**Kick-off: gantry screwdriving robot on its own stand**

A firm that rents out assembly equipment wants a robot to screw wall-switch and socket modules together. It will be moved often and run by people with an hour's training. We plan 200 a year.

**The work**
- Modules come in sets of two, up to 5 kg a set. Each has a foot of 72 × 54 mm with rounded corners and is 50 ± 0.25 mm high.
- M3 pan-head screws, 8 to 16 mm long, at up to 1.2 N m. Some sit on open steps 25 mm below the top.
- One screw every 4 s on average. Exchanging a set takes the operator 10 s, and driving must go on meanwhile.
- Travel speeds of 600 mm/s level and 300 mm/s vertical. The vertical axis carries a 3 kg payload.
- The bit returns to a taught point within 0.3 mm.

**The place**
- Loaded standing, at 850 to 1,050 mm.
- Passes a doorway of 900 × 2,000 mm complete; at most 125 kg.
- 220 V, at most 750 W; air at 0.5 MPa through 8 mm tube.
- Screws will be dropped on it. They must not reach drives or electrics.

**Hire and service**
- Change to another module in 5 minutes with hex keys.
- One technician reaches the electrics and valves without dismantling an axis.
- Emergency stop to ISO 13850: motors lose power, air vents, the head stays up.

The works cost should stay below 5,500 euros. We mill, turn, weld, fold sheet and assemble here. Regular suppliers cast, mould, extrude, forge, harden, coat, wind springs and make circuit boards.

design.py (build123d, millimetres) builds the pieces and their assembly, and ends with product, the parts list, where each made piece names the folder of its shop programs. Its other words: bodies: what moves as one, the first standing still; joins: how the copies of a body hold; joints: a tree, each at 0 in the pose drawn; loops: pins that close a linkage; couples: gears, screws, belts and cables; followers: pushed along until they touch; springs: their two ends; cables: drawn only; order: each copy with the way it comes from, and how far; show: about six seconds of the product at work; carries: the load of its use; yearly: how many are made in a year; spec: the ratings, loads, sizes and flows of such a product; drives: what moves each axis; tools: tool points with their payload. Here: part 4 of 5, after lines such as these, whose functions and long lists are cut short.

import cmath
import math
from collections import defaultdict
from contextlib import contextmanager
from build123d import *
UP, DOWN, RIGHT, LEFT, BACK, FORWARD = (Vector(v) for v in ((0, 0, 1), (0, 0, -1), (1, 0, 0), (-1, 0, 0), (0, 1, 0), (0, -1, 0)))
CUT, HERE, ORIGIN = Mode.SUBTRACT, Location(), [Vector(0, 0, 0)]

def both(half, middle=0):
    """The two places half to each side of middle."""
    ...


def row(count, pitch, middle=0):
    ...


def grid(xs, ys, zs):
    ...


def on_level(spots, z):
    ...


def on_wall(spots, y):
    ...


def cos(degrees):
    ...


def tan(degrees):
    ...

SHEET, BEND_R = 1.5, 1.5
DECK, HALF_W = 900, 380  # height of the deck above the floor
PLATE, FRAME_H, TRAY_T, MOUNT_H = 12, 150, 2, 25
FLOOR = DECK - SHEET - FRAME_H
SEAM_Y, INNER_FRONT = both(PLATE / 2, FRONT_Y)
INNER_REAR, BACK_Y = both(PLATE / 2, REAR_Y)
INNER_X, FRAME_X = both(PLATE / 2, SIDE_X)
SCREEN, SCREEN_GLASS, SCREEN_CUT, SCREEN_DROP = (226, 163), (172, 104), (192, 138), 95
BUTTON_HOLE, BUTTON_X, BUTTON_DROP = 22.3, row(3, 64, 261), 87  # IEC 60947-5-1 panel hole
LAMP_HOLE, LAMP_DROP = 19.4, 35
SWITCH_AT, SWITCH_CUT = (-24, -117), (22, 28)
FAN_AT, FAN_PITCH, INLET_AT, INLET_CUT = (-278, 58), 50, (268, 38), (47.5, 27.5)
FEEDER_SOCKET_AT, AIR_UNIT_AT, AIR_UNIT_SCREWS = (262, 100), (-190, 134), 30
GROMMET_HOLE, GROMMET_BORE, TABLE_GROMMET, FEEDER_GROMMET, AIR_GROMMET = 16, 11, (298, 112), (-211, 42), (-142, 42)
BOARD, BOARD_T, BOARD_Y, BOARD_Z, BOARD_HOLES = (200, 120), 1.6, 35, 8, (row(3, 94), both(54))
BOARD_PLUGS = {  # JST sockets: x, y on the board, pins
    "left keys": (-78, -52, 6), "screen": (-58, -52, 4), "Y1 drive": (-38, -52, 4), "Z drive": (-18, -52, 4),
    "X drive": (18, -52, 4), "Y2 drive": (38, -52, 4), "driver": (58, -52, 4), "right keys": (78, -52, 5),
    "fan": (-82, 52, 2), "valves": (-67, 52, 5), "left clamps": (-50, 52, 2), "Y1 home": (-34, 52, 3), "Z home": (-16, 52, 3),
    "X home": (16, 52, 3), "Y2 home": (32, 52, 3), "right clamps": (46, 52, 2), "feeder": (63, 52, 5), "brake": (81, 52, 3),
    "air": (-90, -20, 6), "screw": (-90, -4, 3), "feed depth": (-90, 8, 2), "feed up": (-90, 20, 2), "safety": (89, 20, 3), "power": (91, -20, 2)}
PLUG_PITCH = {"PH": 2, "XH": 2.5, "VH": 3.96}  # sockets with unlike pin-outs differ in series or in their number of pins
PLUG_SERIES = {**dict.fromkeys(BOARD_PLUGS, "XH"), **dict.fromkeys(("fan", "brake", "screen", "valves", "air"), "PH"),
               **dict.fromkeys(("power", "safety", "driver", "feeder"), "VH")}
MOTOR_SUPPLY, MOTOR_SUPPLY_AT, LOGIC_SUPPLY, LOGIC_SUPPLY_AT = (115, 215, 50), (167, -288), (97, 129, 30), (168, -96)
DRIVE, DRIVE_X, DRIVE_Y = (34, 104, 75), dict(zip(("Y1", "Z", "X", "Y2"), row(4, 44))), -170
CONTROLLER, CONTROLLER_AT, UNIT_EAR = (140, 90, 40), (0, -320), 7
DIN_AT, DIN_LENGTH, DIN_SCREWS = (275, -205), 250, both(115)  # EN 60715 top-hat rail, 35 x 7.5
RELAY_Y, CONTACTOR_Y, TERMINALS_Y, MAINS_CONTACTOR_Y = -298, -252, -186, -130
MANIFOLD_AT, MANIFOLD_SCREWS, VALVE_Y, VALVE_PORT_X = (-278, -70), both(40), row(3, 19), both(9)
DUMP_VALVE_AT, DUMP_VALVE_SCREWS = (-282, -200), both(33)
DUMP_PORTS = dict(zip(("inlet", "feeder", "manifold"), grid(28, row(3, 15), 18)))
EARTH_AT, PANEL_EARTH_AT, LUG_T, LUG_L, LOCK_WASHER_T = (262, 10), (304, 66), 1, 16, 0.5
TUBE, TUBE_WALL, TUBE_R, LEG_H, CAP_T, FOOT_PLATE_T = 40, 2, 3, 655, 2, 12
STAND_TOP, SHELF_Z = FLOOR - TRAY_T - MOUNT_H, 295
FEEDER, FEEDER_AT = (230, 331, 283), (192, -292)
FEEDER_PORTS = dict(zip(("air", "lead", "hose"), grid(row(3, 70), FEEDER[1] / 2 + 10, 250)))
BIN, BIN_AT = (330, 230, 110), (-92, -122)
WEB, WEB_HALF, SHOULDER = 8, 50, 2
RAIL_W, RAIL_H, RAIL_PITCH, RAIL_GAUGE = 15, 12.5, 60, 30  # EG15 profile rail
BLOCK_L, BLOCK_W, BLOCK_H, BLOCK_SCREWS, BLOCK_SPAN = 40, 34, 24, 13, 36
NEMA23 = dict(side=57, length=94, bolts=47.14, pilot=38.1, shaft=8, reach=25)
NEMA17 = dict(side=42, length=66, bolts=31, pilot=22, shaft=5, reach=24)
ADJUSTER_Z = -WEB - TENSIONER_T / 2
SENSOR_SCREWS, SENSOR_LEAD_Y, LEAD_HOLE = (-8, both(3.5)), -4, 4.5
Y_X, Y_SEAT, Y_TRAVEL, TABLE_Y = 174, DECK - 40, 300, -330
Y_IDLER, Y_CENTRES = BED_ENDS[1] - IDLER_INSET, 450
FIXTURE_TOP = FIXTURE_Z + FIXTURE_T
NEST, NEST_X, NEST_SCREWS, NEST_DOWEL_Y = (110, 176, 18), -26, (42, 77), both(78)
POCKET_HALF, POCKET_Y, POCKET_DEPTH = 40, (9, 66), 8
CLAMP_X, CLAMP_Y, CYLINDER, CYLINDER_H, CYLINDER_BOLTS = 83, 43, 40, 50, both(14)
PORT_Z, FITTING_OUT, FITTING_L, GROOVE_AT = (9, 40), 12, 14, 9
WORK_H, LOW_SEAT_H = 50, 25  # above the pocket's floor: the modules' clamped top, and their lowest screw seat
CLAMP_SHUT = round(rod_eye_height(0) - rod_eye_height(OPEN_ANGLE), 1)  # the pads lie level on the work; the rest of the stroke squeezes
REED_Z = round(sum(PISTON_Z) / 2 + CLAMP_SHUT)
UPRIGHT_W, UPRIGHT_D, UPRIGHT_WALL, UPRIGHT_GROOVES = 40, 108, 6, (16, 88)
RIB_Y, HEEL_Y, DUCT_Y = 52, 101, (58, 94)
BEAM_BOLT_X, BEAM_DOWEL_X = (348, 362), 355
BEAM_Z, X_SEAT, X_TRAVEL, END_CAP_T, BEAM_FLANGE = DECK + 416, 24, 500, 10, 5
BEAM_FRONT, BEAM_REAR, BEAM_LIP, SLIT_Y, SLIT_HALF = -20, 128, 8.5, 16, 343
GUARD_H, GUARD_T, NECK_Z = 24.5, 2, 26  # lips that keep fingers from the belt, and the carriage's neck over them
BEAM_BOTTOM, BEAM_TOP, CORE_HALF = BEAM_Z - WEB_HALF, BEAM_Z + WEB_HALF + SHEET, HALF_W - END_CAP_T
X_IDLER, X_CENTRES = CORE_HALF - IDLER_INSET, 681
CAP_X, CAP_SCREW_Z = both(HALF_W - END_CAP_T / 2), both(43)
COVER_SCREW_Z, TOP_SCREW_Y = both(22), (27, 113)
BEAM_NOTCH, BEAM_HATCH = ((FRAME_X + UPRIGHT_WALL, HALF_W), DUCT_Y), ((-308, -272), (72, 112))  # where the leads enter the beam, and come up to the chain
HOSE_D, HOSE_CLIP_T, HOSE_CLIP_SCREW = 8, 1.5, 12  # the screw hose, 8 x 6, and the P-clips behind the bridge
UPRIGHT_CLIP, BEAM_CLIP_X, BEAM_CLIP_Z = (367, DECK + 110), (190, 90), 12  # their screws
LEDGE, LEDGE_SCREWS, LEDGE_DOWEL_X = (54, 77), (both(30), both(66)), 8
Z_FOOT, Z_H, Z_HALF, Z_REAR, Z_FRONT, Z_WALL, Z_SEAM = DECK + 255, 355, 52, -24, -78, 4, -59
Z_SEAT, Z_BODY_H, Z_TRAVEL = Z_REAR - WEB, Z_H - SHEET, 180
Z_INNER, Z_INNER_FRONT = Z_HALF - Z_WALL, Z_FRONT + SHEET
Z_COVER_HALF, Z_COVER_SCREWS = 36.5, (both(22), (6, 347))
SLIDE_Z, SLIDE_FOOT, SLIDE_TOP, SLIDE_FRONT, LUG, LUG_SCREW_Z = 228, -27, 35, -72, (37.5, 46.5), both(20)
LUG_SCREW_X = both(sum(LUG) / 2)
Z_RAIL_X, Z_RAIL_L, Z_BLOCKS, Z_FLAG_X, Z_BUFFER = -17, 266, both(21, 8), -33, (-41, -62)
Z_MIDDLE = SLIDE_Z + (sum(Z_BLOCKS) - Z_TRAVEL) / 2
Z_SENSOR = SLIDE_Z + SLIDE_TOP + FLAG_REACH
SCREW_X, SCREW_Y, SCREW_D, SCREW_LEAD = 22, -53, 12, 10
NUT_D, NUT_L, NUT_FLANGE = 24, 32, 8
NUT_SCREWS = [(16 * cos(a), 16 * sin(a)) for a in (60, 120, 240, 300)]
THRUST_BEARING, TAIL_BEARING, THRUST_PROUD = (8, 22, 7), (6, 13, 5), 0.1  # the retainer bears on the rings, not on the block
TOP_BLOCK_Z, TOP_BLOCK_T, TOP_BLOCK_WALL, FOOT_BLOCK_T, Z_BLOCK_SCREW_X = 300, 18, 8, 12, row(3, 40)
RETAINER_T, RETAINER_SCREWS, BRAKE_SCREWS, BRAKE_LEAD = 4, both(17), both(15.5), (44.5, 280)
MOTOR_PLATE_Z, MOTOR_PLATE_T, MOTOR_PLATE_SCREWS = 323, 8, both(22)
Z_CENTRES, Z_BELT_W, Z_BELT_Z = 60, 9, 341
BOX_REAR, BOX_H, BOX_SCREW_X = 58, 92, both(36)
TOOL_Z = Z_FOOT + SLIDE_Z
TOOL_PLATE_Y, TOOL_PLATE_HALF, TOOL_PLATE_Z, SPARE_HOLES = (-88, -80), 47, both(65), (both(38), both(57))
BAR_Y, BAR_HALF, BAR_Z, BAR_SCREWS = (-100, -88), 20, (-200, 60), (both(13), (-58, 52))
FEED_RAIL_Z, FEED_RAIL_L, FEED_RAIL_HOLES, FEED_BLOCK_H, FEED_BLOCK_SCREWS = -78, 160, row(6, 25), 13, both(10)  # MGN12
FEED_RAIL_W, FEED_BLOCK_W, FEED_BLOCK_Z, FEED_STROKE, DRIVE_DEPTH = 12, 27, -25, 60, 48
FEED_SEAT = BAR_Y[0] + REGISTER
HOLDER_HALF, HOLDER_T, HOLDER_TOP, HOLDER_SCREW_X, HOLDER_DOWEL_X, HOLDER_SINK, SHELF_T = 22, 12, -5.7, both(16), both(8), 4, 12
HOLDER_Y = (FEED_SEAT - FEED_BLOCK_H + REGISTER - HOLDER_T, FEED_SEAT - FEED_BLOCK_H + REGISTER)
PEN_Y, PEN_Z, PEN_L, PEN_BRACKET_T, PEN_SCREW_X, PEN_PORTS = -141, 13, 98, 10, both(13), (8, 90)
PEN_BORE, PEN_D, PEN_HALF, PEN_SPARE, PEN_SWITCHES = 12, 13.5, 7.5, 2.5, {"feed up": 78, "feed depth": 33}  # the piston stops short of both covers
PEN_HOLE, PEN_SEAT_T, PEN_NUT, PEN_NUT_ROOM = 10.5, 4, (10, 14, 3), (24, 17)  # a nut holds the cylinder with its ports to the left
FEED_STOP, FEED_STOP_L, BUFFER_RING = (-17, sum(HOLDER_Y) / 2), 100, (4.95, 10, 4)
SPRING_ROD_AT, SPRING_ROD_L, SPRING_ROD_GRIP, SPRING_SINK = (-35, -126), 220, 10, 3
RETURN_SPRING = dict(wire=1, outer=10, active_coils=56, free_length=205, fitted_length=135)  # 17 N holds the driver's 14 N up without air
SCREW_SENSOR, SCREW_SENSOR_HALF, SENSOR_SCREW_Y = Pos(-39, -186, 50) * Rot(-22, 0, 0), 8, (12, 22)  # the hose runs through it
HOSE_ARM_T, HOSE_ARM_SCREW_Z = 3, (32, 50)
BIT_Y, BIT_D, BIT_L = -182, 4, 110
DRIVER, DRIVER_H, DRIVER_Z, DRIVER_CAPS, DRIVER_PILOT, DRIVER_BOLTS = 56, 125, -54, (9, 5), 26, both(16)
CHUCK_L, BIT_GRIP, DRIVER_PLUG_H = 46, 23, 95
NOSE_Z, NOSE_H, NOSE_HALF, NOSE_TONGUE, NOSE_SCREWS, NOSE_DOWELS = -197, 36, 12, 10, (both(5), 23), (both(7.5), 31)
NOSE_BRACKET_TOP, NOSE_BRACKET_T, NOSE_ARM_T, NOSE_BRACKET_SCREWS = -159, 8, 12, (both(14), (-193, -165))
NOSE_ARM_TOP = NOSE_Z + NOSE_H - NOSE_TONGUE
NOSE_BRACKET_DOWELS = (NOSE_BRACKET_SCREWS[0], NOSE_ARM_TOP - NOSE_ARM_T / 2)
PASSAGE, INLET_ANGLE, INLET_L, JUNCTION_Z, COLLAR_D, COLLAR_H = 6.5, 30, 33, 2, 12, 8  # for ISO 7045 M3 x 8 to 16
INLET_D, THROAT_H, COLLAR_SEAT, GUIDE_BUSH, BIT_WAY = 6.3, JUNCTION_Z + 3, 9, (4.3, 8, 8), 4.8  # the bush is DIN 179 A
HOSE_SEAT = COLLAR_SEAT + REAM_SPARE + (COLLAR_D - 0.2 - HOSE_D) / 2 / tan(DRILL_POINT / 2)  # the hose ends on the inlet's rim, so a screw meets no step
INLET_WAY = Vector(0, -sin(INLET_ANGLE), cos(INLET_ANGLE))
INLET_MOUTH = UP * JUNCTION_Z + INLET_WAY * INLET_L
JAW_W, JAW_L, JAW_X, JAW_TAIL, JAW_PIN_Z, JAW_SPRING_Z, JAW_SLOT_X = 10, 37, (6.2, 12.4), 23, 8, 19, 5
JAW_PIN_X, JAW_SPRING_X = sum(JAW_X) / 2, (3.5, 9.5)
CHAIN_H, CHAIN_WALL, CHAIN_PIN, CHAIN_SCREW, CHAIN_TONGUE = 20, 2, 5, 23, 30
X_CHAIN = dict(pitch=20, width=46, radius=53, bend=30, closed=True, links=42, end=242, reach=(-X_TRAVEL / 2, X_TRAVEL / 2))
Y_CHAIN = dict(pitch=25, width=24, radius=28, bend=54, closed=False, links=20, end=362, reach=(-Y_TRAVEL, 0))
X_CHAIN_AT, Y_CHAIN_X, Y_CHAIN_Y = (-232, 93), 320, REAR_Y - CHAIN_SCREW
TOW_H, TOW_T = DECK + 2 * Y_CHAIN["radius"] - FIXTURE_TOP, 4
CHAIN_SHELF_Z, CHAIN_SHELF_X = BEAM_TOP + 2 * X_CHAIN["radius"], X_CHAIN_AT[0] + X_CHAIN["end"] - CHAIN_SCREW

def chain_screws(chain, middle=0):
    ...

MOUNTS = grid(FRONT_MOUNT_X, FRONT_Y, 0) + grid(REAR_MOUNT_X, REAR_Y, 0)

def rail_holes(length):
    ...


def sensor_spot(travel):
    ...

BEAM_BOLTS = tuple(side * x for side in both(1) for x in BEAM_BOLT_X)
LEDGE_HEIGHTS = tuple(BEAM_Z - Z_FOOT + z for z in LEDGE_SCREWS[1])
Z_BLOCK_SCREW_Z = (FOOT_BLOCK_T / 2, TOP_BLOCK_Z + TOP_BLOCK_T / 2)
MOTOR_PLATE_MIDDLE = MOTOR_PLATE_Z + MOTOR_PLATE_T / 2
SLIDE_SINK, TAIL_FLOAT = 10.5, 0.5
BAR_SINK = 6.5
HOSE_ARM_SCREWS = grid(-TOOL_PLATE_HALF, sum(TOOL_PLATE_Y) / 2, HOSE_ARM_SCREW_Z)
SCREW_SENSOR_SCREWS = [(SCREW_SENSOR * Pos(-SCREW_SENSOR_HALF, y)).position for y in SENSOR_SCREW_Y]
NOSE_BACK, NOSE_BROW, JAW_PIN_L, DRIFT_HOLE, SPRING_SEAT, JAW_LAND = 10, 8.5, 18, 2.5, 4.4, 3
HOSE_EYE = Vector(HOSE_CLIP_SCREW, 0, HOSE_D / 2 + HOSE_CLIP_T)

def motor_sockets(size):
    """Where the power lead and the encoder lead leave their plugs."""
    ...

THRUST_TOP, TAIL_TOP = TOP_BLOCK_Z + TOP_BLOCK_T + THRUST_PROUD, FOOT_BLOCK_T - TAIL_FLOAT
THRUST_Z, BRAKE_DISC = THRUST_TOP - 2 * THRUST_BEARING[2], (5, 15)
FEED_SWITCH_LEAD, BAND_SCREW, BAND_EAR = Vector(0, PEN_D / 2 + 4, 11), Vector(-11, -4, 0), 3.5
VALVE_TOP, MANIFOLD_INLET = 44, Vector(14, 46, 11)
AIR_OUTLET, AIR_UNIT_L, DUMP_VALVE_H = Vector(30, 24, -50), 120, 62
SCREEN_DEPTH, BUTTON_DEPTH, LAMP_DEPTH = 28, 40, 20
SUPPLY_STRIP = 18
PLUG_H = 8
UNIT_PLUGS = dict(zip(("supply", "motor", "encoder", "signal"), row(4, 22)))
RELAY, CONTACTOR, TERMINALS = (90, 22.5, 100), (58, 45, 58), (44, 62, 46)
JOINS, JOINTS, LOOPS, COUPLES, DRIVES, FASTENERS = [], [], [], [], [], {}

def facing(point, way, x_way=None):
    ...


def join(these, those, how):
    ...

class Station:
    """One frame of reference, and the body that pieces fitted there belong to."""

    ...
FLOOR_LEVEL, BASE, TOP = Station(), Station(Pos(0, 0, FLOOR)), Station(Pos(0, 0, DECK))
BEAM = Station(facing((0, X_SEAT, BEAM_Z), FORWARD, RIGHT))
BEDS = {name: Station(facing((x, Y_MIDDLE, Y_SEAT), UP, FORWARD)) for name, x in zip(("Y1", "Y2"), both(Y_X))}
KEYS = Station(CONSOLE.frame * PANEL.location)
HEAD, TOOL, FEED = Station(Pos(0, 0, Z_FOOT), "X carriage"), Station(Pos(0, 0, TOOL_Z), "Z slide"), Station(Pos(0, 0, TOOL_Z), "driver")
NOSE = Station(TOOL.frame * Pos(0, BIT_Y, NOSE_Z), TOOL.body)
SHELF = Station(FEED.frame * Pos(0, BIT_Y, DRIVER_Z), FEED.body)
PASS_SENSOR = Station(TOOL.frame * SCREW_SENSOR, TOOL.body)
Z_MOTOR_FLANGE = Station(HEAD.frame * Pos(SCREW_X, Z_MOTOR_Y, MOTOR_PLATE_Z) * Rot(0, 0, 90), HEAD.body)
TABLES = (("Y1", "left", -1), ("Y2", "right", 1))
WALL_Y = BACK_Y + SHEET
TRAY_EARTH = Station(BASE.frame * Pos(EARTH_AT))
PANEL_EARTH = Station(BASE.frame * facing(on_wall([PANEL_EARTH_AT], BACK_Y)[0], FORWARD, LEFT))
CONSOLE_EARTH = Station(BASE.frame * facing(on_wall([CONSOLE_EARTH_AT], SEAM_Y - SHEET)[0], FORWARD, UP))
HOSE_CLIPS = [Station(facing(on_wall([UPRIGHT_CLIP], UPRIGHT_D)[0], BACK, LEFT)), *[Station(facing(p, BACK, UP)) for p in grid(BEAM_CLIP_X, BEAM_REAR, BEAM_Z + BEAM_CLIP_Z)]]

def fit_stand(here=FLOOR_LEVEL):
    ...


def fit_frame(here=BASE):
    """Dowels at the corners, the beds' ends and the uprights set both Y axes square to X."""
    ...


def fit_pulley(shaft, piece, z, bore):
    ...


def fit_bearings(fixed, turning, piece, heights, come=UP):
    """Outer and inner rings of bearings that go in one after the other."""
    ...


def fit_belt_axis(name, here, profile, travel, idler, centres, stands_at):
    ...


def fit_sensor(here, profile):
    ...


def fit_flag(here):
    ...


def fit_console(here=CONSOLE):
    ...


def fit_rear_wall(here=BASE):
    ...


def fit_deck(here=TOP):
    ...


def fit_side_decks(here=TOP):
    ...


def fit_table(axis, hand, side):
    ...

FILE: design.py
def fit_beam(here=FLOOR_LEVEL):
    core = BEAM.fit("Beam core", come=BACK)
    here.screws("Cap", 6, 20, grid(BEAM_BOLTS, (RIB_Y, HEEL_Y), BEAM_BOTTOM + BEAM_FLANGE), DOWN, travel=120)
    carriage = fit_belt_axis("X", BEAM, core, X_TRAVEL, X_IDLER, X_CENTRES, 0)
    Station(BEAM.frame, HEAD.body).dowels(4, 12, grid(LEDGE_DOWEL_X, LEDGE_SCREWS[1], X_SEAT - Z_REAR), DOWN, 7, carriage)
    for out in (LEFT, RIGHT):
        here.fit("End cap", Pos(out.X * HALF_W, 0, BEAM_Z) * Rot(0, 90 - 90 * out.X, 0), come=out)
        here.screws("Sunk", 5, 20, [p + UP * BEAM_Z for p in grid(out.X * HALF_W, X_SEAT - ADJUSTER_Z, CAP_SCREW_Z)], -out)
    here.screws("Sunk", 5, 25, grid(HALF_W, X_SEAT - ADJUSTER_Z, BEAM_Z), LEFT)  # tensions the belt
    here.fit("Beam cover", (0, BEAM_FRONT, BEAM_Z), come=FORWARD)
    with here.bench("beam rear cover", BACK):
        cover = here.fit("Beam rear cover", (0, BEAM_REAR, BEAM_Z))
        here.clinch_nuts(grid(BEAM_CLIP_X, BEAM_REAR - SHEET, BEAM_Z + BEAM_CLIP_Z), FORWARD, cover)
    for y, out in ((BEAM_FRONT, FORWARD), (BEAM_REAR, BACK)):
        here.screws("Button", 3, 8, [p + UP * BEAM_Z for p in grid(CAP_X, y, COVER_SCREW_Z)], -out)
    here.fit("Beam top cover", (0, 0, BEAM_TOP))
    here.screws("Button", 3, 8, grid(CAP_X, TOP_SCREW_Y, BEAM_TOP), DOWN)


def upright_axis(station, x, y, z):
    """The frame of a rail that runs downward on a face that looks forward."""
    return Station(station.frame * facing((x, y, z), FORWARD, DOWN), station.body)


def fit_z_unit(here=HEAD, flange=Z_MOTOR_FLANGE):
    axis = Station(here.frame * Pos(SCREW_X, SCREW_Y), here.body)
    screw, nut = Station(axis.frame, "Z screw"), Station(TOOL.frame * Pos(SCREW_X, SCREW_Y, SLIDE_TOP), TOOL.body)
    rail, shaft = upright_axis(here, Z_RAIL_X, Z_SEAT, Z_MIDDLE), Station(flange.frame, "Z motor")
    with here.bench("Z unit", FORWARD, 130):
        housing = here.fit("Z housing")
        join(here.fit("Lead bush", facing(on_wall([BRAKE_LEAD], Z_REAR)[0], FORWARD), come=BACK), housing, "press")
        rail.fit("Z rail")
        rail.sunk_caps(4, 14, grid(rail_holes(Z_RAIL_L), 0, RAIL_H), DOWN)
        for z in Z_BLOCKS:
            upright_axis(TOOL, Z_RAIL_X, Z_SEAT, z).fit("Guide block", come=LEFT, travel=180)
        fit_sensor(upright_axis(here, Z_FLAG_X, Z_SEAT, Z_SENSOR), housing)
        here.fit("Motor plate", (0, 0, MOTOR_PLATE_Z), come=BACK)
        here.sunk_caps(4, 12, grid(MOTOR_PLATE_SCREWS, Z_SEAT, MOTOR_PLATE_MIDDLE), BACK)
        with TOOL.bench("slide", FORWARD):
            TOOL.fit("Z slide")
            fit_flag(upright_axis(TOOL, Z_FLAG_X, Z_SEAT, SLIDE_TOP))
            ball_screw = nut.put(screw.lay("Ball screw") + nut.lay("Ball nut"), travel=270)
            nut.screws("Cap", 4, 16, on_level(NUT_SCREWS, NUT_FLANGE), DOWN)
            axis.put(axis.lay("Brake", (0, 0, FOOT_BLOCK_T)) + screw.lay("Brake disc", (0, 0, FOOT_BLOCK_T)), DOWN)
            _, inner = fit_bearings(axis, screw, "Tail bearing", [TAIL_TOP - TAIL_BEARING[2]], DOWN)
            join(inner, ball_screw[:1], "press")  # by a sleeve on its inner ring; the outer ring floats in the foot block
        TOOL.screws("Cap", 4, 10, grid(both(BLOCK_SCREWS, Z_RAIL_X), SLIDE_FRONT, Z_BLOCKS), BACK, SLIDE_SINK)
        with here.bench("Z foot", DOWN):
            here.fit("Foot block")
            here.fit("Short buffer", (*Z_BUFFER, FOOT_BLOCK_T), travel=10)
        axis.screws("Cap", 3, 8, grid(BRAKE_SCREWS, BRAKE_SCREWS, FOOT_BLOCK_T + 3)[1:3], DOWN, travel=100)
        with here.bench("Z top"):
            here.fit("Top block", (0, 0, TOP_BLOCK_Z))
            here.buffer((*Z_BUFFER, TOP_BLOCK_Z), DOWN, "Long spacer")
        here.sunk_caps(4, 12, grid(Z_BLOCK_SCREW_X, Z_REAR, Z_BLOCK_SCREW_Z), FORWARD)
        fit_bearings(axis, screw, "Thrust bearing", (THRUST_Z, THRUST_Z + THRUST_BEARING[2]))
        axis.fit("Bearing retainer", (0, 0, THRUST_TOP))
        axis.screws("Button", 3, 10, grid(RETAINER_SCREWS, 0, THRUST_TOP + RETAINER_T), DOWN)
        screw.fit("Lock nut", (0, 0, THRUST_TOP))
        driven = fit_pulley(screw, "Screw pulley", Z_BELT_Z, 6)
        motor = shaft.put(flange.lay("Z motor") + shaft.lay("Z motor rotor"), DOWN)
        flange.sunk_caps(3, 8, grid(both(NEMA17["bolts"] / 2), both(NEMA17["bolts"] / 2), MOTOR_PLATE_T), DOWN)
        driving = fit_pulley(shaft, "Z motor pulley", Z_BELT_Z - MOTOR_PLATE_Z, NEMA17["shaft"])
        belt = axis.wind("Z belt", Pos(0, 0, Z_BELT_Z) * Rot(0, 0, 90))[0]
    here.screws("Cap", 5, 30, grid(LEDGE_SCREWS[0], X_SEAT - NECK_Z, LEDGE_HEIGHTS), FORWARD)
    here.fit("Z cover", (0, Z_FRONT), come=FORWARD)
    here.screws("Button", 3, 8, grid(Z_COVER_SCREWS[0], Z_FRONT, Z_COVER_SCREWS[1]), BACK)
    here.fit("Louvred box", (0, 0, Z_H), travel=110)
    here.screws("Button", 3, 8, grid(BOX_SCREW_X, Z_INNER_FRONT + TOP_BLOCK_WALL / 2, Z_H), DOWN)
    with here.bench("chain shelf", BACK):
        shelf = here.fit("Chain shelf", (0, BOX_REAR, CHAIN_SHELF_Z - Z_FOOT))
        here.clinch_nuts(grid(CHAIN_SHELF_X, chain_screws(X_CHAIN, X_CHAIN_AT[1]), CHAIN_SHELF_Z - Z_FOOT - SHEET), DOWN, shelf, 3)
    here.screws("Button", 4, 10, grid(MOTOR_PLATE_SCREWS, BOX_REAR + SHEET, MOTOR_PLATE_MIDDLE), FORWARD)
    TOOL.joint("Z", "slide", here.body, (Z_RAIL_X, Z_SEAT - RAIL_H, 0), DOWN, range=[0, Z_TRAVEL])
    screw.joint(screw.body, "hinge", here.body, (0, 0, THRUST_Z), UP)
    shaft.joint(shaft.body, "hinge", here.body, (0, 0, 0), UP)
    COUPLES.append({"follows": screw.body, "drive": "Z", "ratio": 360 / SCREW_LEAD, "between": ball_screw, "unit": True})
    COUPLES.append({"follows": shaft.body, "drive": screw.body, "between": driving + driven, "belt": belt})
    DRIVES.append({"joint": "Z", "by": motor, "rated": 140, "peak": 330, "speed": 300, "brake": True})  # 0.25 and 0.6 N m on a lead of 10


FEED_SWITCHES = {name: Station(TOOL.frame * Pos(0, PEN_Y, PEN_Z + z) * Rot(0, 0, turn), TOOL.body) for (name, z), turn in zip(PEN_SWITCHES.items(), (0, -30))}
SPRING_FOOT = Vector(*SPRING_ROD_AT, PEN_Z - SPRING_SINK)
SPRING_HEAD = SPRING_FOOT + UP * RETURN_SPRING["fitted_length"]


def fit_return_spring():
    """It stands on the cylinder's bracket and lifts the driver by a rod, which is set in the shelf with thread lock."""
    FEED.fit("Spring rod", (*SPRING_ROD_AT, DRIVER_Z - SPRING_ROD_GRIP), travel=100)
    TOOL.fit("Return spring", SPRING_FOOT, travel=150)
    FEED.fit("Spring washer", SPRING_HEAD)
    FEED.fit("Spring nut", SPRING_HEAD + UP * 1.6)


def fit_tool(here=TOOL):
    here.dowels(4, 12, grid(LUG_SCREW_X, TOOL_PLATE_Y[1], 0), BACK, 7, ["Z slide-1"])
    here.fit("Tool plate", come=FORWARD)
    here.sunk_caps(4, 12, grid(LUG_SCREW_X, TOOL_PLATE_Y[0], LUG_SCREW_Z), BACK)
    rail, pen = upright_axis(here, 0, FEED_SEAT, FEED_RAIL_Z), Vector(0, PEN_Y, PEN_Z)
    with here.bench("feed rail", FORWARD):
        here.dowels(4, 12, grid(NOSE_BRACKET_DOWELS[0], BAR_Y[0], NOSE_BRACKET_DOWELS[1]), BACK, 7, here.fit("Rail bar"))
        rail.fit("Feed rail")
        rail.sunk_caps(3, 12, grid(FEED_RAIL_HOLES, 0, 8), DOWN)
        upright_axis(FEED, 0, FEED_SEAT, FEED_BLOCK_Z).fit("Feed block", come=LEFT, travel=120)
        here.fit("Cylinder bracket", UP * PEN_Z, come=FORWARD)
        here.sunk_caps(4, 16, grid(PEN_SCREW_X, BAR_Y[1], PEN_Z - PEN_BRACKET_T / 2), FORWARD)
    here.screws("Cap", 4, 12, grid(BAR_SCREWS[0], BAR_Y[0], BAR_SCREWS[1]), BACK, BAR_SINK)
    holder = Station(FEED.frame * Pos(0, HOLDER_Y[1], FEED_BLOCK_Z), FEED.body)
    stop = Station(FEED.frame * Pos(FEED_STOP), FEED.body)
    with holder.bench("driver holder", FORWARD):
        FEED.dowels(4, 12, grid(HOLDER_DOWEL_X, sum(HOLDER_Y) / 2, DRIVER_Z), DOWN, 7, SHELF.fit("Driver shelf"))
        holder.fit("Holder plate")
        FEED.sunk_caps(4, 16, grid(HOLDER_SCREW_X, sum(HOLDER_Y) / 2, DRIVER_Z - SHELF_T), UP)
    holder.screws("Cap", 3, 10, grid(FEED_BLOCK_SCREWS, -HOLDER_T, FEED_BLOCK_SCREWS), BACK, HOLDER_SINK)
    stop.fit("Rod nut", UP * HOLDER_TOP, come=LEFT)  # locks the stop screw, which sets the greatest depth
    stop.fit("Buffer ring", UP * (PEN_Z - PEN_BRACKET_T - BUFFER_RING[2]), come=LEFT)
    with stop.bench("feed stop", travel=FEED_STOP_L):
        stop.screws("Cap", 5, FEED_STOP_L, [UP * (PEN_Z + FEED_STROKE + BUFFER_RING[2] + 1)], DOWN)
        stop.fit("Stop washer", UP * (PEN_Z + FEED_STROKE + BUFFER_RING[2]), come=DOWN, travel=FEED_STOP_L + 5)
        join(stop.fit("Buffer ring", UP * (PEN_Z + FEED_STROKE), come=DOWN, travel=FEED_STOP_L + 5), [f"Cap screw M5x{FEED_STOP_L}-1"], "press")
    FEED.fit("Rod nut", (0, PEN_Y, DRIVER_Z), come=FORWARD)
    here.fit("Cylinder nut", pen + DOWN * (PEN_SEAT_T + PEN_NUT[2]), come=FORWARD)
    cylinder = here.lay("Feed cylinder", pen) + FEED.lay("Feed rod", pen)
    switches = here.put(cylinder + [switch.lay("Feed switch")[0] for switch in FEED_SWITCHES.values()], travel=100)[2:]
    join(switches, cylinder[:1], "clamp")
    for switch in FEED_SWITCHES.values():
        switch.screws("Button", 3, 8, [BAND_SCREW], BACK)
    here.fit("Air elbow", *[facing(pen + (-PEN_HALF, 0, z), LEFT, UP) for z in PEN_PORTS], come=LEFT)
    fit_return_spring()
    with here.bench("hose arm", LEFT):
        here.fit("Hose arm")
        here.fit("Screw sensor", SCREW_SENSOR, come=RIGHT)
        here.screws("Button", 3, 10, SCREW_SENSOR_SCREWS, RIGHT, -HOSE_ARM_T)
    here.screws("Button", 3, 10, HOSE_ARM_SCREWS, RIGHT, -HOSE_ARM_T)
    FEED.joint("bit feed", "slide", here.body, (0, FEED_SEAT - 6, FEED_BLOCK_Z), DOWN, range=[0, FEED_STROKE])
    DRIVES.append({"joint": "bit feed", "by": cylinder, "rated": 47, "peak": 68, "speed": 300})  # bore 12: lifting at 0.5 MPa, pushing at 0.6


def fit_driver(driver=SHELF):
    spindle = Station(driver.frame, "spindle")
    with driver.bench("screwdriver", travel=150):
        motor = driver.put(driver.lay("Driver motor") + spindle.lay("Driver spindle") + driver.lay("Driver sleeve"))
        join(spindle.fit("Bit", (0, 0, BIT_GRIP - CHUCK_L), come=DOWN), motor[1:2], "snap")  # the chuck's sleeve locks two balls in the bit's groove
    driver.sunk_caps(4, 16, grid(DRIVER_BOLTS, DRIVER_BOLTS, -SHELF_T), UP)
    driver.fit("Driver plug", (0, 0, DRIVER_H))
    spindle.joint("spindle", "hinge", FEED.body, (0, 0, 0), DOWN)
    DRIVES.append({"joint": "spindle", "by": motor[:2], "rated": 1.2, "peak": 2.9, "speed": 6000})


JAWS = {"right jaw": 0, "left jaw": 180}


def fit_nose(here=NOSE):
    with here.bench("nose", FORWARD):
        nose = here.fit("Nose")
        join(here.fit("Guide bush", UP * (NOSE_H - GUIDE_BUSH[2])), nose, "press")
        join(here.fit("Hose collar", facing(INLET_MOUTH, INLET_WAY), come=INLET_WAY), nose, "press")
        for name, turn in JAWS.items():
            fixed, jaw = (Station(here.frame * Rot(0, 0, turn), body) for body in (here.body, name))
            fixed.fit("Jaw spring", facing((JAW_SPRING_X[0], 0, JAW_SPRING_Z), RIGHT), come=RIGHT)
            jaw.fit("Jaw", come=RIGHT)
            jaw.joint(name, "hinge", here.body, (JAW_PIN_X, 0, JAW_PIN_Z), FORWARD, range=[0, 4.5])
        here.dowels(2, JAW_PIN_L, grid(both(JAW_PIN_X), NOSE_BACK, JAW_PIN_Z), FORWARD, JAW_PIN_L, nose)
        with here.bench("nose bracket", DOWN):
            here.dowels(4, 12, grid(*NOSE_DOWELS, NOSE_H - NOSE_TONGUE), DOWN, 7, TOOL.fit("Nose bracket", (0, BAR_Y[0], NOSE_ARM_TOP)))
        here.sunk_caps(4, 16, grid(*NOSE_SCREWS, NOSE_H - NOSE_TONGUE - NOSE_ARM_T), UP)
    TOOL.screws("Cap", 4, 16, grid(NOSE_BRACKET_SCREWS[0], BAR_Y[0] - NOSE_BRACKET_T, NOSE_BRACKET_SCREWS[1]), BACK)


def solve(rising, low, high):
    for _ in range(36):
        middle = (low + high) / 2
        low, high = (low, middle) if rising(middle) > 0 else (middle, high)
    return middle


class DragChain:
    """Links from a fixed end at the origin: along x, up round a half circle, and back to the moving end."""

    def __init__(self, axis, size, frame, sense):
        self.axis, self.size, self.frame, self.sense = axis, size, frame, sense
        self.pins, self.bends = self.shape(0)
        self.first = next(k for k, bend in enumerate(self.shape(size["reach"][0])[1]) if bend > 1e-4)  # links before this one never lift
        self.bodies = ["frame" if k < self.first else f"{axis} chain {k + 1}" for k in range(size["links"])]
        self.places = [Pos(pin.real, 0, pin.imag) * Rot(0, -sum(self.bends[:k + 1]), 0) for k, pin in enumerate(self.pins[:-1])]
        self.tow = Station(frame * Pos(size["end"], 0, 2 * size["radius"]) * Rot(0, 180, 0), f"{axis} carriage")

    def walk(self, straight):
        """The pins, as x + iz, when the lower run is this long."""
        radius, pitch = self.size["radius"], self.size["pitch"]

        def spot(run):
            turn = min(max(run - straight, 0), math.pi * radius)
            return min(run, straight) + 1j * radius * (1 - cmath.rect(1, turn / radius)) - max(run - straight - turn, 0)

        runs = [0]
        for _ in range(self.size["links"]):
            last = runs[-1]
            runs.append(solve(lambda run: abs(spot(run) - spot(last)) - pitch, last, last + 1.5 * pitch))
        return [spot(run) for run in runs]

    def shape(self, shift):
        """The pins and the bend at each, with the moving end shifted."""
        pins = self.walk(solve(lambda straight: self.walk(straight)[-1].real - self.size["end"] - shift, 0, self.size["links"] * self.size["pitch"]))
        ways = [1] + [b - a for a, b in zip(pins, pins[1:])]
        return pins, [math.degrees(cmath.phase(b / a)) for a, b in zip(ways, ways[1:])]

    def pose(self, position):
        """The links' hinges with the axis at this position."""
        bends = self.shape(self.sense * position)[1]
        return {self.bodies[k]: round(bends[k] - self.bends[k], 4) for k in range(self.first, len(bends))}

    def lane(self, across, up):
        """Points of a lead that runs through the chain, this far from its middle."""
        links = [(Station(self.frame * place, body), self.size["pitch"] / 2) for place, body in zip(self.places, self.bodies)][self.first - 1:]
        return tuple((link.body, link.at((x, across, up)), link.way(RIGHT)) for link, x in [(Station(self.frame), -CHAIN_TONGUE), *links, (self.tow, CHAIN_TONGUE)])

    def fit(self):
        kind, here = self.axis[0], Station(self.frame)
        last = here.fit(f"{kind} chain fixed end")
        here.screws("Button", 3, 8, grid(-CHAIN_SCREW, chain_screws(self.size), CHAIN_WALL - CHAIN_H / 2), DOWN)
        self.tow.fit(f"{kind} chain moving end", come=DOWN)
        self.tow.screws("Button", 3, 6, grid(CHAIN_SCREW, chain_screws(self.size), CHAIN_H / 2 - CHAIN_WALL), UP)
        for k, (body, place) in enumerate(zip(self.bodies, self.places)):
            link = Station(self.frame * place, body)
            copy = link.wind(f"{kind} chain link", HERE, "opened")
            if k < self.first:
                join(copy, last, "linked")  # hinged like the rest, but they never lift
            else:
                link.joint(body, "hinge", self.bodies[k - 1], (0, 0, 0), FORWARD, range=[-self.bends[k], self.size["bend"] - self.bends[k]], limp=True)
            last = copy
        LOOPS.append({"between": [self.bodies[-1], self.tow.body], "at": self.tow.at((0, 0, 0)), "axis": self.tow.way(BACK)})


CHAINS = {"X": DragChain("X", X_CHAIN, Pos(*X_CHAIN_AT, BEAM_TOP + CHAIN_H / 2), 1),
          **{axis: DragChain(axis, Y_CHAIN, Pos(side * Y_CHAIN_X, Y_CHAIN_Y, DECK + CHAIN_H / 2) * Rot(0, 0, -90), -1) for axis, _, side in TABLES}}

fit_stand()
with BASE.bench("base"):
    fit_frame()
    BASE.fit("Rubber mount", *[p + DOWN * (TRAY_T + MOUNT_H) for p in MOUNTS], come=DOWN)
for mount in MOUNTS:
    BASE.screws("Cap", 6, 8, [mount + DOWN * (TRAY_T + MOUNT_H + TUBE_WALL)], UP, travel=60)
fit_console()
fit_rear_wall()
fit_deck()
for table_of in TABLES:
    fit_table(*table_of)
for upright, x in zip(("Left upright-1", "Right upright-1"), both(BEAM_DOWEL_X)):
    FLOOR_LEVEL.dowels(4, 12, grid(x, (RIB_Y, HEEL_Y), BEAM_BOTTOM), DOWN, 8, [upright])
fit_beam()
fit_z_unit()
fit_tool()
fit_nose()
fit_driver()
for drag_chain in CHAINS.values():
    drag_chain.fit()
fit_side_decks()
for hose_clip in HOSE_CLIPS:
    hose_clip.fit("Hose clip")
    hose_clip.screws("Button", 4, 10, [UP * 2 * HOSE_CLIP_T], DOWN)
join(FLOOR_LEVEL.fit("Blow feeder", (*FEEDER_AT, SHELF_Z), come=FORWARD, travel=450), ["Shelf-1"], "rests")
join(FLOOR_LEVEL.fit("Parts bin", (*BIN_AT, SHELF_Z), come=FORWARD, travel=500), ["Shelf-1"], "rests")


# ================================================================ Leads, air tubes and the screw hose
CABLES = []
POWER, SIGNAL, EARTH, AIR, CORES = "black rubber", "grey plastic", "green plastic", "#e6e4da plastic", ("brown plastic", "blue plastic")
LEAD_BEND, FREE_BEND = 3.3, 150  # radii: in diameters where a lead is tied down, in mm where it hangs free and all along the screw hose
# Leads are tied to both ends of each chain and to the frame; the ties, the plug housings on the board and the slack in the supplies' leads are left off


def corners(station, *points, radius=None):
    return [(station.body, station.at(p), radius) for p in points]


def lead(d, finish, *stretches):
    """A lead along corners, each rounded. A stretch that is a tuple gives finished points, as inside a drag chain."""
    marks = [(*mark, isinstance(stretch, tuple)) for stretch in stretches for mark in stretch]
    legs = [b[1] - a[1] for a, b in zip(marks, marks[1:])]
    wanted = [0] + [0 if done else (radius or LEAD_BEND * d) * tan(a.get_angle(b) / 2) for (_, _, radius, done), a, b in zip(marks[1:], legs, legs[1:])] + [0]
    shares = [min(1, leg.length / (a + b or 1)) for leg, a, b in zip(legs, wanted, wanted[1:])]
    through = []
    for k, (body, point, way, done) in enumerate(marks):
        around = slice(max(k - 1, 0), k + 1)
        for side, heading in zip(both(1), [Vector(way)] if done else [leg.normalized() for leg in legs[around]]):
            spot = point + heading * side * wanted[k] * min(shares[around])
            if not through or (spot - through[-1][1]).length > 0.5:
                through.append([body, spot, heading])
    CABLES.append({"d": d, "finish": finish, "through": through})


def twin(d, *stretches, ends=([], [])):
    """Two cores side by side, and then each to its own end."""
    for side, finish, end in zip(both(0.62 * d), CORES, ends):
        lead(d, finish, [(body, point + Vector(side, side, side) / 1.4, radius) for stretch in stretches for body, point, radius in stretch], end)


def above(point, z):
    return Vector(point.X, point.Y, z)


def down_to(point, z):
    return [above(point, z), point]


def wire(d, finish, *points):
    lead(d, finish, corners(BASE, *points))


def hop(d, finish, start, end, z, *via):
    """A lead that rises from one terminal, runs at height z and drops to another."""
    wire(d, finish, start, above(start, z), *on_level(via, z), *down_to(end, z))


def board_plug(name, pin=None):
    x, y, pins = BOARD_PLUGS[name]
    return Vector(row(pins, PLUG_PITCH[PLUG_SERIES[name]], x)[pin - 1] if pin else x, y + BOARD_Y, BOARD_Z + BOARD_T)


def to_pins(name, pins, z):
    return [corners(BASE, *down_to(board_plug(name, pin), z)) for pin in pins]


def to_rear_row(name, y, z):
    plug = board_plug(name)
    return [Vector(plug.X, y, z), *down_to(plug, z)]


def drive_plug(axis, name):
    return Vector(DRIVE_X[axis], DRIVE_Y + UNIT_PLUGS[name], DRIVE[2] + PLUG_H)


def to_drive(axis, name, foot, z):
    """Up beside the bed, and over the drives."""
    return [foot, above(Vector(foot), z), *down_to(drive_plug(axis, name), z)]


def controller_plug(name):
    return Vector(*CONTROLLER_AT, CONTROLLER[2] + PLUG_H) + BACK * UNIT_PLUGS[name]


def rail_screw(unit, y, x):
    return Vector(DIN_AT[0] + x, y, unit[2])


def terminal(number, side):
    return rail_screw(TERMINALS, row(12, 5.2, TERMINALS_Y)[number - 1], 11 * side)


def valve_port(valve, port):
    return Vector(*MANIFOLD_AT) + (VALVE_PORT_X[port], VALVE_Y[("right", "feed", "left").index(valve)], VALVE_TOP)


def feeder_port(name):
    return Vector(*FEEDER_AT, SHELF_Z - FLOOR) + FEEDER_PORTS[name]


RISE_X, MAINS_X = 108, INNER_X - 4  # where leads rise beside the beds; where the mains runs along the side plate

def wire_supply():
    inlet, switch = Vector(INLET_AT[0], WALL_Y - 40, INLET_AT[1]), Vector(HALF_W - 22, SEAM_Y + SWITCH_AT[0])
    logic = grid(row(3, 36, LOGIC_SUPPLY_AT[0]), LOGIC_SUPPLY_AT[1] - LOGIC_SUPPLY[1] / 2 + 8, SUPPLY_STRIP - TRAY_T)
    motor = grid(both(10, MOTOR_SUPPLY_AT[0] + 35), MOTOR_SUPPLY_AT[1] + MOTOR_SUPPLY[1] / 2 - 8, SUPPLY_STRIP - TRAY_T)

    def to_switch(z):
        return on_level([(MAINS_X, -335), (305, -385), (305, switch.Y), (switch.X, switch.Y)], z)

    lead(7, POWER, corners(BASE, inlet + BACK * 90, inlet + BACK * 125),
         corners(FLOOR_LEVEL, (262, 205, 290), (470, 205, 275), (600, 215, 3.5), (760, 260, 3.5), radius=70))
    wire(6, POWER, inlet + (12, 0, -8), (inlet.X + 12, 55, 30), (MAINS_X, 10, 30), *to_switch(30))
    wire(6, POWER, *to_switch(40)[::-1], (MAINS_X, terminal(12, 1).Y, 40), (MAINS_X, terminal(12, 1).Y, 82), *down_to(terminal(12, 1), 82))
    lead(3, EARTH, corners(BASE, inlet + LEFT * 6, inlet + (-6, -25, 0)), corners(TRAY_EARTH, *grid(0, (45, LUG_L), 3)))
    lead(3, EARTH, corners(BASE, inlet, inlet + FORWARD * 11, (PANEL_EARTH_AT[0], inlet.Y - 11, inlet.Z)), corners(PANEL_EARTH, *grid(0, (28, LUG_L), 3)))
    lead(3, EARTH, corners(BASE, inlet + (3, 0, -8), inlet + (3, -28, -8), (MAINS_X, -10, 22), *to_switch(22)[:2], *grid((305, 328), -424, 22)),
         corners(CONSOLE_EARTH, *grid(0, (28, LUG_L), 3)))
    hop(5, POWER, terminal(12, -1), logic[2], 66)
    hop(5, POWER, terminal(10, 1), rail_screw(CONTACTOR, MAINS_CONTACTOR_Y - 10, 20), 96)
    hop(5, POWER, rail_screw(CONTACTOR, MAINS_CONTACTOR_Y - 10, -16), motor[1], 77)
    hop(5, POWER, motor[0], rail_screw(CONTACTOR, CONTACTOR_Y + 10, -16), 77)
    hop(5, POWER, rail_screw(CONTACTOR, CONTACTOR_Y + 10, 16), terminal(3, 1), 77)
    hop(5, POWER, rail_screw(CONTACTOR, CONTACTOR_Y - 10, 16), controller_plug("supply"), 77, (210, -264), (150, -353))
    for number, axis in enumerate(DRIVE_X, 1):
        start = terminal(number, -1)
        wire(4, POWER, start, above(start, 62), *to_drive(axis, "supply", (RISE_X, start.Y, 62), 118 - 5 * number))
    hop(4, POWER, logic[0], board_plug("power"), 44)
    wire(3, POWER, logic[1], above(logic[1], 55), (logic[1].X, -250, 55), (240, -275, 55), (240, -275, 112), *down_to(rail_screw(RELAY, RELAY_Y, -35), 112))
    for y, x, z in ((CONTACTOR_Y, -12, 112), (MAINS_CONTACTOR_Y, -4, 118)):  # four cores each: the coil and the mirror contact
        hop(4, SIGNAL, rail_screw(RELAY, RELAY_Y, x), rail_screw(CONTACTOR, y, x), z + 2)
    wire(3, SIGNAL, *down_to(rail_screw(RELAY, RELAY_Y, -23), 112)[::-1], (240, -5, 112), (240, -5, 52), (110, -5, 52), *down_to(board_plug("safety"), 52))


KEY_PINS = {"left": ((2, 5), (2, 4), (2, 3), (1, 6)), "right": ((2, 3), (2, 4), (1, 5))}  # the buttons from the screen outward, then the lamp


def wire_console():
    def behind(x, drop, depth, length):
        return corners(KEYS, (x, -drop, -depth), (x, -drop, -depth - length))

    def onward(start, x):
        return start[-1][1] + (x - start[-1][1].X, 0, -FLOOR)

    for _, hand, side in TABLES:
        keys = [behind(side * x, BUTTON_DROP, BUTTON_DEPTH, 10 + 4 * k) for k, x in enumerate(BUTTON_X)]
        for k, key in enumerate(keys[:len(KEY_PINS[hand]) - 1] + [behind(side * BUTTON_X[2], LAMP_DROP, LAMP_DEPTH, 17)]):
            lane, over = side * (90 + 4 * k), above(board_plug(f"{hand} keys"), 50) + (side * 5 * (k - 1), -4 - 5 * k, 0)
            twin(1.5, key, corners(BASE, onward(key, lane), *grid(lane, (-372, -80), 50), over), ends=to_pins(f"{hand} keys", KEY_PINS[hand][k], 38 - 6 * k))
    for x, relay in zip(both(5, BUTTON_X[2]), (rail_screw(RELAY, RELAY_Y, 14), rail_screw(RELAY, RELAY_Y, 22))):  # the stop button's two channels
        stop = behind(x, BUTTON_DROP, BUTTON_DEPTH, 18 + x - BUTTON_X[2])
        twin(2, stop, corners(BASE, onward(stop, relay.X), *grid(relay.X, -330, (50, 112)), *down_to(relay, 112)))
    reset, relay = behind(-BUTTON_X[1], BUTTON_DROP - 6, BUTTON_DEPTH, 6), rail_screw(RELAY, RELAY_Y, 5)  # the white button's second contact
    twin(1.5, reset, corners(BASE, onward(reset, -250) + UP * 12, *grid((-250, relay.X), -390, 64), *grid(relay.X, -330, (64, 112)), *down_to(relay, 112)))
    lead(4, SIGNAL, behind(-60, SCREEN_DROP, SCREEN_DEPTH, 34), corners(BASE, *grid(-86, (-380, -100), 40), *down_to(board_plug("screen"), 40)))


def wire_base():
    for axis in DRIVE_X:
        hop(4, SIGNAL, board_plug(f"{axis} drive"), drive_plug(axis, "signal"), 97)
    hop(4, SIGNAL, board_plug("driver"), controller_plug("signal"), 78, (0, -100))
    hop(3, SIGNAL, *[controller_plug(name) + BACK * 6 for name in ("motor", "encoder")], 66)  # the driver cable's encoder pairs, from the end of its sheath
    for axis, _, side in TABLES:
        bed = Station(Pos(0, 0, -FLOOR) * BEDS[axis].frame)
        power, encoder = (bed.at(p + (Y_IDLER - Y_CENTRES, 0, -WEB)) for p in motor_sockets(NEMA23))
        for d, finish, name, socket, x in ((5, POWER, "motor", power, side * (RISE_X + 7)), (4, SIGNAL, "encoder", encoder, side * RISE_X)):
            wire(d, finish, socket, socket + FORWARD * 20, (x, -15, socket.Z), *to_drive(axis, name, (x, drive_plug(axis, name).Y, socket.Z), 100))
        sensor = bed.at(sensor_spot(Y_TRAVEL) + BACK * SENSOR_LEAD_Y)
        wire(3, SIGNAL, sensor, above(sensor, 76), *to_rear_row(f"{axis} home", sensor.Y, 76))
    fan = Vector(FAN_AT[0] + 27, BACK_Y - 15, FAN_AT[1] + 16)
    twin(1.5, corners(BASE, fan, fan + FORWARD * 15, (fan.X, 42, 62), *to_rear_row("fan", 42, 62)[:-1]), ends=to_pins("fan", (1, 2), 26))
    hop(4, SIGNAL, Vector(*MANIFOLD_AT, 36) + LEFT * 34, board_plug("valves"), 62, (-280, 28), (board_plug("valves").X, 28))
    socket, feeder = on_wall([FEEDER_SOCKET_AT], WALL_Y)[0], feeder_port("lead")
    wire(4, POWER, socket + FORWARD * 14, (socket.X, 36, socket.Z), (socket.X - 20, 36, 66), *to_rear_row("feeder", 36, 66))
    wire(6, POWER, socket + BACK * 34, socket + BACK * 60, (235, 185, 20), (235, 185, feeder.Z), feeder + BACK * 60, feeder)
    hop(3, SIGNAL, Vector(*DUMP_VALVE_AT, DUMP_VALVE_H), board_plug("air"), 74, (-130, DUMP_VALVE_AT[1]), (-130, -30))


def lay_air_supply():
    outlet, (x, z), (back, _) = on_wall([AIR_UNIT_AT], WALL_Y)[0] + AIR_OUTLET, AIR_GROMMET, FEEDER_GROMMET
    mains, manifold, feeder = outlet + LEFT * AIR_UNIT_L, Vector(*MANIFOLD_AT) + MANIFOLD_INLET, feeder_port("air")
    inlet, to_feeder, to_manifold = (Vector(*DUMP_VALVE_AT) + port for port in DUMP_PORTS.values())
    wire(8, AIR, mains, mains + LEFT * 55, *grid(mains.X - 55, (mains.Y + 10, 260), 4 - FLOOR))  # from the works' air main
    wire(6, AIR, outlet, (x + 3, outlet.Y, outlet.Z), (x, 186, outlet.Z), *grid(x, (186, -100), z), (x, inlet.Y, inlet.Z), inlet)
    wire(6, AIR, to_manifold, *grid(-222, (to_manifold.Y, 5), to_manifold.Z), (manifold.X, 5, manifold.Z), manifold)
    wire(6, AIR, to_feeder, (back, to_feeder.Y, to_feeder.Z), *grid(back, (-100, 165), z), *grid((back, feeder.X), 165, -45), (feeder.X, 165, feeder.Z), feeder)


def wire_tables():
    for axis, hand, side in TABLES:
        top = Station(Pos(side * Y_X, TABLE_Y, FIXTURE_TOP), f"{axis} carriage")
        face, (x, z) = side * (CLAMP_X + CYLINDER / 2), TABLE_GROMMET

        def out_to_table(across, up):
            """Through the grommet, round the deck's edge and along the chain."""
            wall, deck = side * (x + across), side * (Y_CHAIN_X + across)
            return (corners(BASE, *grid(wall, (100, 150 + up), z - up), (deck, 150 + up, DECK - FLOOR + CHAIN_H / 2 + up)), CHAINS[axis].lane(side * across, up))

        def turn_to(end, across, up, y):
            return corners(top, (side * (Y_CHAIN_X - Y_X + across), y, TOW_H + CHAIN_H / 2 - up), (end.X, y, end.Z), end)

        for port, (height, up) in enumerate(zip(PORT_Z, both(-2.5))):
            tee, valve = Vector(face + side * FITTING_OUT, CLAMP_Y, height), valve_port(hand, port)
            y = valve.Y + 7 - 7 * port
            start = [above(valve, 58), (-235, y, 58), (x, y, 58), (x, y, z - up)] if side > 0 else [above(valve, z - up)]
            lead(4, AIR, corners(BASE, valve, *start), *out_to_table(1.5, up), turn_to(tee + BACK * (FITTING_L - 3), 1.5, up, 135))
            lead(4, AIR, corners(top, *grid(tee.X, both(CLAMP_Y - FITTING_L + 3), height)))
        front, rear = grid(face + side * 0.5, both(CLAMP_Y, -GROOVE_AT), REED_Z)
        for switch, up, finish in zip((front, rear), both(1.2), CORES):  # the two reed switches are in series
            start = [p + Vector(side * up, up) for p in (*to_rear_row(f"{hand} clamps", 22, 57)[::-1], *grid(side * 314, 22, (57, z - 16)), Vector(side * (x - 8), 65, z - 16))]
            lead(1.5, finish, corners(BASE, *start), *out_to_table(-4.5, up), turn_to(switch + (side * 18, 0, -up), -4.5, up, 112), corners(top, switch + DOWN * up))
        lead(1.5, POWER, corners(top, *[p + DOWN * 5 for p in (rear, rear + RIGHT * side * 9, front + RIGHT * side * 9, front)]))


TRUNK_Y, TRUNK_Z = sum(DUCT_Y) / 2, 68


def trunk(across, up, start):
    """From x = start in the base, up the right upright and into the beam."""
    x, y = FRAME_X + UPRIGHT_W / 2 + 1 - up, TRUNK_Y + across
    return corners(BASE, *grid((start, x), y, TRUNK_Z + up)) + corners(FLOOR_LEVEL, *grid((x, 200), y, BEAM_Z + 6 - up))


def to_head(across, up, start):
    """The trunk, on through the beam's hatch and along the X chain."""
    x, y = BEAM_HATCH[0][0] + 13 - up, X_CHAIN_AT[1] + across
    rise = corners(FLOOR_LEVEL, *grid((0, x), y, BEAM_Z + 6 - up), (x, y, BEAM_TOP + CHAIN_H / 2 + up))
    return trunk(across, up, start) + rise, CHAINS["X"].lane(across, up)


def wire_bridge():
    head = Station(body=HEAD.body)

    def head_lead(d, finish, base, across, up, out, *rest, radius=None):
        """From the base to the head, which it reaches out to x = out."""
        mouth = corners(head, (out, X_CHAIN_AT[1] + across, CHAIN_SHELF_Z + CHAIN_H / 2 - up), radius=radius)
        lead(d, finish, corners(BASE, *base[::-1]), *to_head(across, up, Vector(base[0]).X), mouth, *rest)

    def under_box(out, across, end):
        return corners(head, *grid((out, end.X), X_CHAIN_AT[1] + across, end.Z), end)

    x_sockets = [BEAM.at(p + (X_IDLER - X_CENTRES, 0, -WEB)) for p in motor_sockets(NEMA23)]
    z_sockets = [Z_MOTOR_FLANGE.at(p) for p in motor_sockets(NEMA17)]
    for k, (d, finish, name, across) in enumerate(((5, POWER, "motor", -6.7), (4, SIGNAL, "encoder", -12))):
        x, y = 290 - 8 * k, -112 + 8 * k
        base = [(x, y, TRUNK_Z + 9), *to_drive("X", name, (RISE_X, y, TRUNK_Z + 9), 108)]
        lead(d, finish, corners(BASE, *base[::-1]), trunk(7 * k, 9, x), corners(FLOOR_LEVEL, x_sockets[k] + RIGHT * 60, x_sockets[k]))
        x, y = 286 + 6 * k, -66 - 8 * k
        base = [(x, y, TRUNK_Z), *to_drive("Z", name, (RISE_X, y, TRUNK_Z), 114 - 8 * k)]
        head_lead(d, finish, base, across, 0, -66, under_box(-66, across, z_sockets[k]))
    sensor = BEAM.at(sensor_spot(X_TRAVEL) + BACK * SENSOR_LEAD_Y)
    lead(3, SIGNAL, corners(BASE, *to_rear_row("X home", 8, 72)[::-1], (235, 8, 72), *grid((262, 300), 8, 86)), trunk(-8, 9, 300),
         corners(FLOOR_LEVEL, sensor + (60, 40, 0), sensor + BACK * 40, sensor))
    thin, sensor, hole = -16.2, HEAD.at((Z_FLAG_X + SENSOR_LEAD_Y, Z_SEAT, Z_SENSOR)), HEAD.at((BRAKE_LEAD[0], Z_SEAT - 6, BRAKE_LEAD[1]))
    head_lead(3, SIGNAL, [(299, 15, 48), (230, 15, 48), (120, 15, 62), *to_rear_row("Z home", 15, 62)], thin, 2, -58, under_box(-58, thin, sensor))
    head_lead(3, POWER, [(306, 42, 50), (230, 42, 50), *to_rear_row("brake", 42, 58)], thin, -2, -64, under_box(-64, thin, Vector(Z_INNER - 1, 40, hole.Z - 6)),
              corners(head, hole + (2, 26, 0), hole + BACK * 16, hole), corners(HEAD, above(hole, 25), (SCREW_X + 14, SCREW_Y + 9.5, 25)))
    plug = FEED.at((0, BIT_Y, DRIVER_Z + DRIVER_H + DRIVER_PLUG_H))
    head_lead(7, POWER, [(264, -36, TRUNK_Z), (93, -36, TRUNK_Z), (93, controller_plug("motor").Y, 72), *down_to(controller_plug("motor"), 72)], 5.3, 0, -150,
              corners(head, (-275, 85, 1442), (-296, 15, 1408), (-282, -35, 1475), (-200, -80, 1545), radius=FREE_BEND),
              corners(Station(body=FEED.body), plug + (-100, 45, 60), plug + UP * 55, plug, radius=FREE_BEND), radius=FREE_BEND)

    def loop(shift):
        """The bundle of tubes and sensor leads that hangs free from the chain's end to the tool."""
        return corners(head, *[Vector(p) + shift for p in ((-250, 76, 1432), (-274, 15, 1443), (-256, -35, 1503), (-195, -70, 1562))], radius=FREE_BEND)

    for port, up in enumerate(both(2.5)):
        valve, y, elbow = valve_port("feed", port), -46 - 7 * port, Vector(-PEN_HALF - FITTING_OUT, PEN_Y, PEN_Z + PEN_PORTS[port] + FITTING_L - 3)
        base = [(272 + 7 * port, y, TRUNK_Z + up), (130, y, 58), (-235, y - 17, 58), *down_to(valve, 58)]
        drop = [above(elbow, 175)] if port else [above(elbow, 180) + (-4, -4, 0), above(elbow, 105) + (-2, -9, 0), elbow + UP * 30]
        head_lead(4, AIR, base, -1.2, up, 25 * port - 145, loop(Vector(-3, 0, -7) * port), corners(TOOL, *drop, elbow, radius=40), radius=FREE_BEND)
    sensors = {"screw": [PASS_SENSOR.at((0, SENSOR_SCREW_Y[1] - 4, z)) for z in (20, SCREW_SENSOR_HALF)],
               **{name: [switch.at(FEED_SWITCH_LEAD + p) for p in ((0, 3, 25), (0, 0, 8), (0, 0, 0))] for name, switch in FEED_SWITCHES.items()}}
    for k, ((name, ends), (across, up)) in enumerate(zip(sensors.items(), ((11.5, 2), (11.5, -2), (15.5, 0)))):
        y = -14 - 4 * k
        base = [(244 + 4 * k, y, TRUNK_Z + up), (120, y, TRUNK_Z), (-75 + 4 * k, y, TRUNK_Z), *down_to(board_plug(name), TRUNK_Z)]
        head_lead(3, "white plastic", base, across, up, -160, loop(Vector(-5, 5, 2 + 4 * k)),
                  corners(Station(body=TOOL.body), above(ends[0], TOOL_Z + 182 + 4 * k), *ends, radius=40), radius=FREE_BEND)


def lay_screw_hose():
    """From the feeder up behind the bridge, and in one free arch over the head. It has no bend that a screw could stick in."""
    feeder, (low, middle, last) = BASE.at(feeder_port("hose")), [clip.at(HOSE_EYE) for clip in HOSE_CLIPS]
    rise, crown = last + LEFT * (FREE_BEND + 10), TOOL_Z + 400
    fixed = [feeder, feeder + BACK * 40, (325, 160, feeder.Z), (335, 160, FLOOR), low + DOWN * 45, low + UP * 30,
             (low.X, middle.Y, middle.Z - FREE_BEND - 30), (low.X, middle.Y, middle.Z), last, rise]
    lead(HOSE_D, "clear", corners(FLOOR_LEVEL, *fixed, radius=FREE_BEND), corners(Station(body=HEAD.body), above(rise, crown), radius=FREE_BEND),
         corners(PASS_SENSOR, *grid(0, 0, (320, SCREW_SENSOR_HALF, -SCREW_SENSOR_HALF, -105)), radius=FREE_BEND),
         corners(NOSE, *[INLET_MOUTH + INLET_WAY * out for out in (58, COLLAR_H, -HOSE_SEAT)], radius=FREE_BEND))


wire_supply()
wire_console()
wire_base()
lay_air_supply()
wire_tables()
wire_bridge()
lay_screw_hose()


# ================================================================ One working cycle
def working_cycle():
    """Both tables clamp and go in; the bit drives two screws on the left and one on the right; the tables come out and open."""
    steps, stands = [], dict.fromkeys(CHAINS, 0)

    def move(seconds, goal):
        steps.append({"move": goal, "seconds": seconds})

    def travel(ticks, **goal):
        """An S-curve move of the belt axes in twelfths of a second, with their chains rolling along."""
        for tick in range(1, ticks + 1):
            share = (1 - cos(180 * tick / ticks)) / 2
            pose = {axis: round(stands[axis] + (end - stands[axis]) * share, 2) for axis, end in goal.items()}
            links = {link: angle for axis, position in pose.items() for link, angle in CHAINS[axis].pose(position).items()}
            steps.append({"move": {**pose, **links}, "seconds": 1 / 12, "steady": True})
        stands.update(goal)

    def clamps(stroke):
        move(0.5, {f"{hand} clamp {which}": stroke for _, hand, _ in TABLES for which in ("front", "rear")})

    def over(height):
        """Z with the jaws 1 above this height of the work."""
        return TOOL_Z + NOSE_Z - JAW_L - (FIXTURE_TOP + NEST[2] - POCKET_DEPTH + height + 1)

    def drive_screw(count, height, then):
        move(0.5, {"Z": over(height)})
        move(0.4, {"bit feed": DRIVE_DEPTH, "spindle": 1440 * count})
        move(0.5, {"bit feed": 0, "Z": then})

    nest, under_bit = Y_X + NEST_X, BIT_Y - TABLE_Y
    clamps(CLAMP_SHUT)
    travel(8, X=-nest, Y1=under_bit - 20)
    drive_screw(1, LOW_SEAT_H, over(2 * WORK_H))
    travel(7, Y1=under_bit + 20, Y2=under_bit + 20)
    drive_screw(2, WORK_H, 0)
    travel(11, X=nest, Y1=0)
    drive_screw(3, WORK_H, 0)
    travel(8, X=0, Y2=0)
    clamps(0)
    return steps


# ================================================================ Bill of materials
WHITE, STAND_PAINT, BRIGHT, PHENOLIC = "#dedcde paint", "#d6d2c8 paint", "aluminium", "#b4481e plastic"
S235, S355, DC01, AL6061, AL6063 = "mild steel S235", "structural steel S355", "steel DC01", "aluminium 6061-T6", "aluminium 6063-T6"
MADE = [
    (S235, STAND_PAINT, "Leg, Cross rail, Side rail, Leg cap, Foot plate, Shelf"),
    (DC01, WHITE, "Console, Left cheek, Right cheek, Console floor, Console tab, Beam top cover, Louvred box, Left deck tail, Right deck tail"),
    (S355, WHITE, "Left deck, Middle deck, Right deck, Cover strip, Beam cover, Beam rear cover, Z cover, Chain shelf"),
    (DC01, "zinc steel", "Floor tray, Supply plate, Rear panel, Rear door, Home flag"),
    (S235, "zinc steel", "Bearing retainer, Hose arm"),
    (AL6063, WHITE, "Left upright, Right upright, Z housing"),
    (AL6063, BRIGHT, "Y bed"),
    (AL6063, "black anodised aluminium", "Beam core"),
    (AL6061, WHITE, "End cap"),
    (AL6061, BRIGHT, "Front plate, Rear plate, Side plate, Spine, Y carriage, X carriage, Belt anchor, Pressure plate, Tensioner, Saddle, Cover block, Table, "
                     "Z slide, Top block, Foot block, Motor plate, Tool plate, Rail bar, Cylinder bracket, Holder plate, Driver shelf, Stop block, Tow bracket"),
    (AL6061, "#dcc065 paint", "Nose bracket"),
    ("stainless steel 304", "stainless steel", "Spring rod"),
    ("alloy steel 42CrMo4", "blackened steel", "Idler stud"),
    ("steel C45", "steel", "Clamp lever, Clamp link"),
    ("steel C45", "blackened steel", "Clamp head"),
    ("alloy steel 42CrMo4", "chrome", "Nose"),
    ("alloy steel 42CrMo4", "steel", "Jaw"),
    ("phenolic laminate", PHENOLIC, "Left fixture base, Right fixture base, Nest"),
    ("acetal (POM)", "#ecd3a8 plastic", "Locator"),
    ("foam", "#bdb878 plastic", "Clamp pad"),
    ("ABS", "#1c2f86 plastic", "Document frame"),
    ("PET", "#b4b9cb plastic", "Document window"),
    ("FR4", "green plastic", "Controller board"),
    ("spring steel", "steel", "Jaw spring, Return spring")]


def made(folder, material, finish):
    return {"folder": folder.lower().replace(" ", "_"), "material": material, "finish": finish}


def bought(name, material, finish, grams=None, *threads, **more):
    return {"bought": name, "material": material, "finish": finish, **({"grams": grams} if grams else {}), **({"threads": sum(threads, [])} if threads else {}), **more}
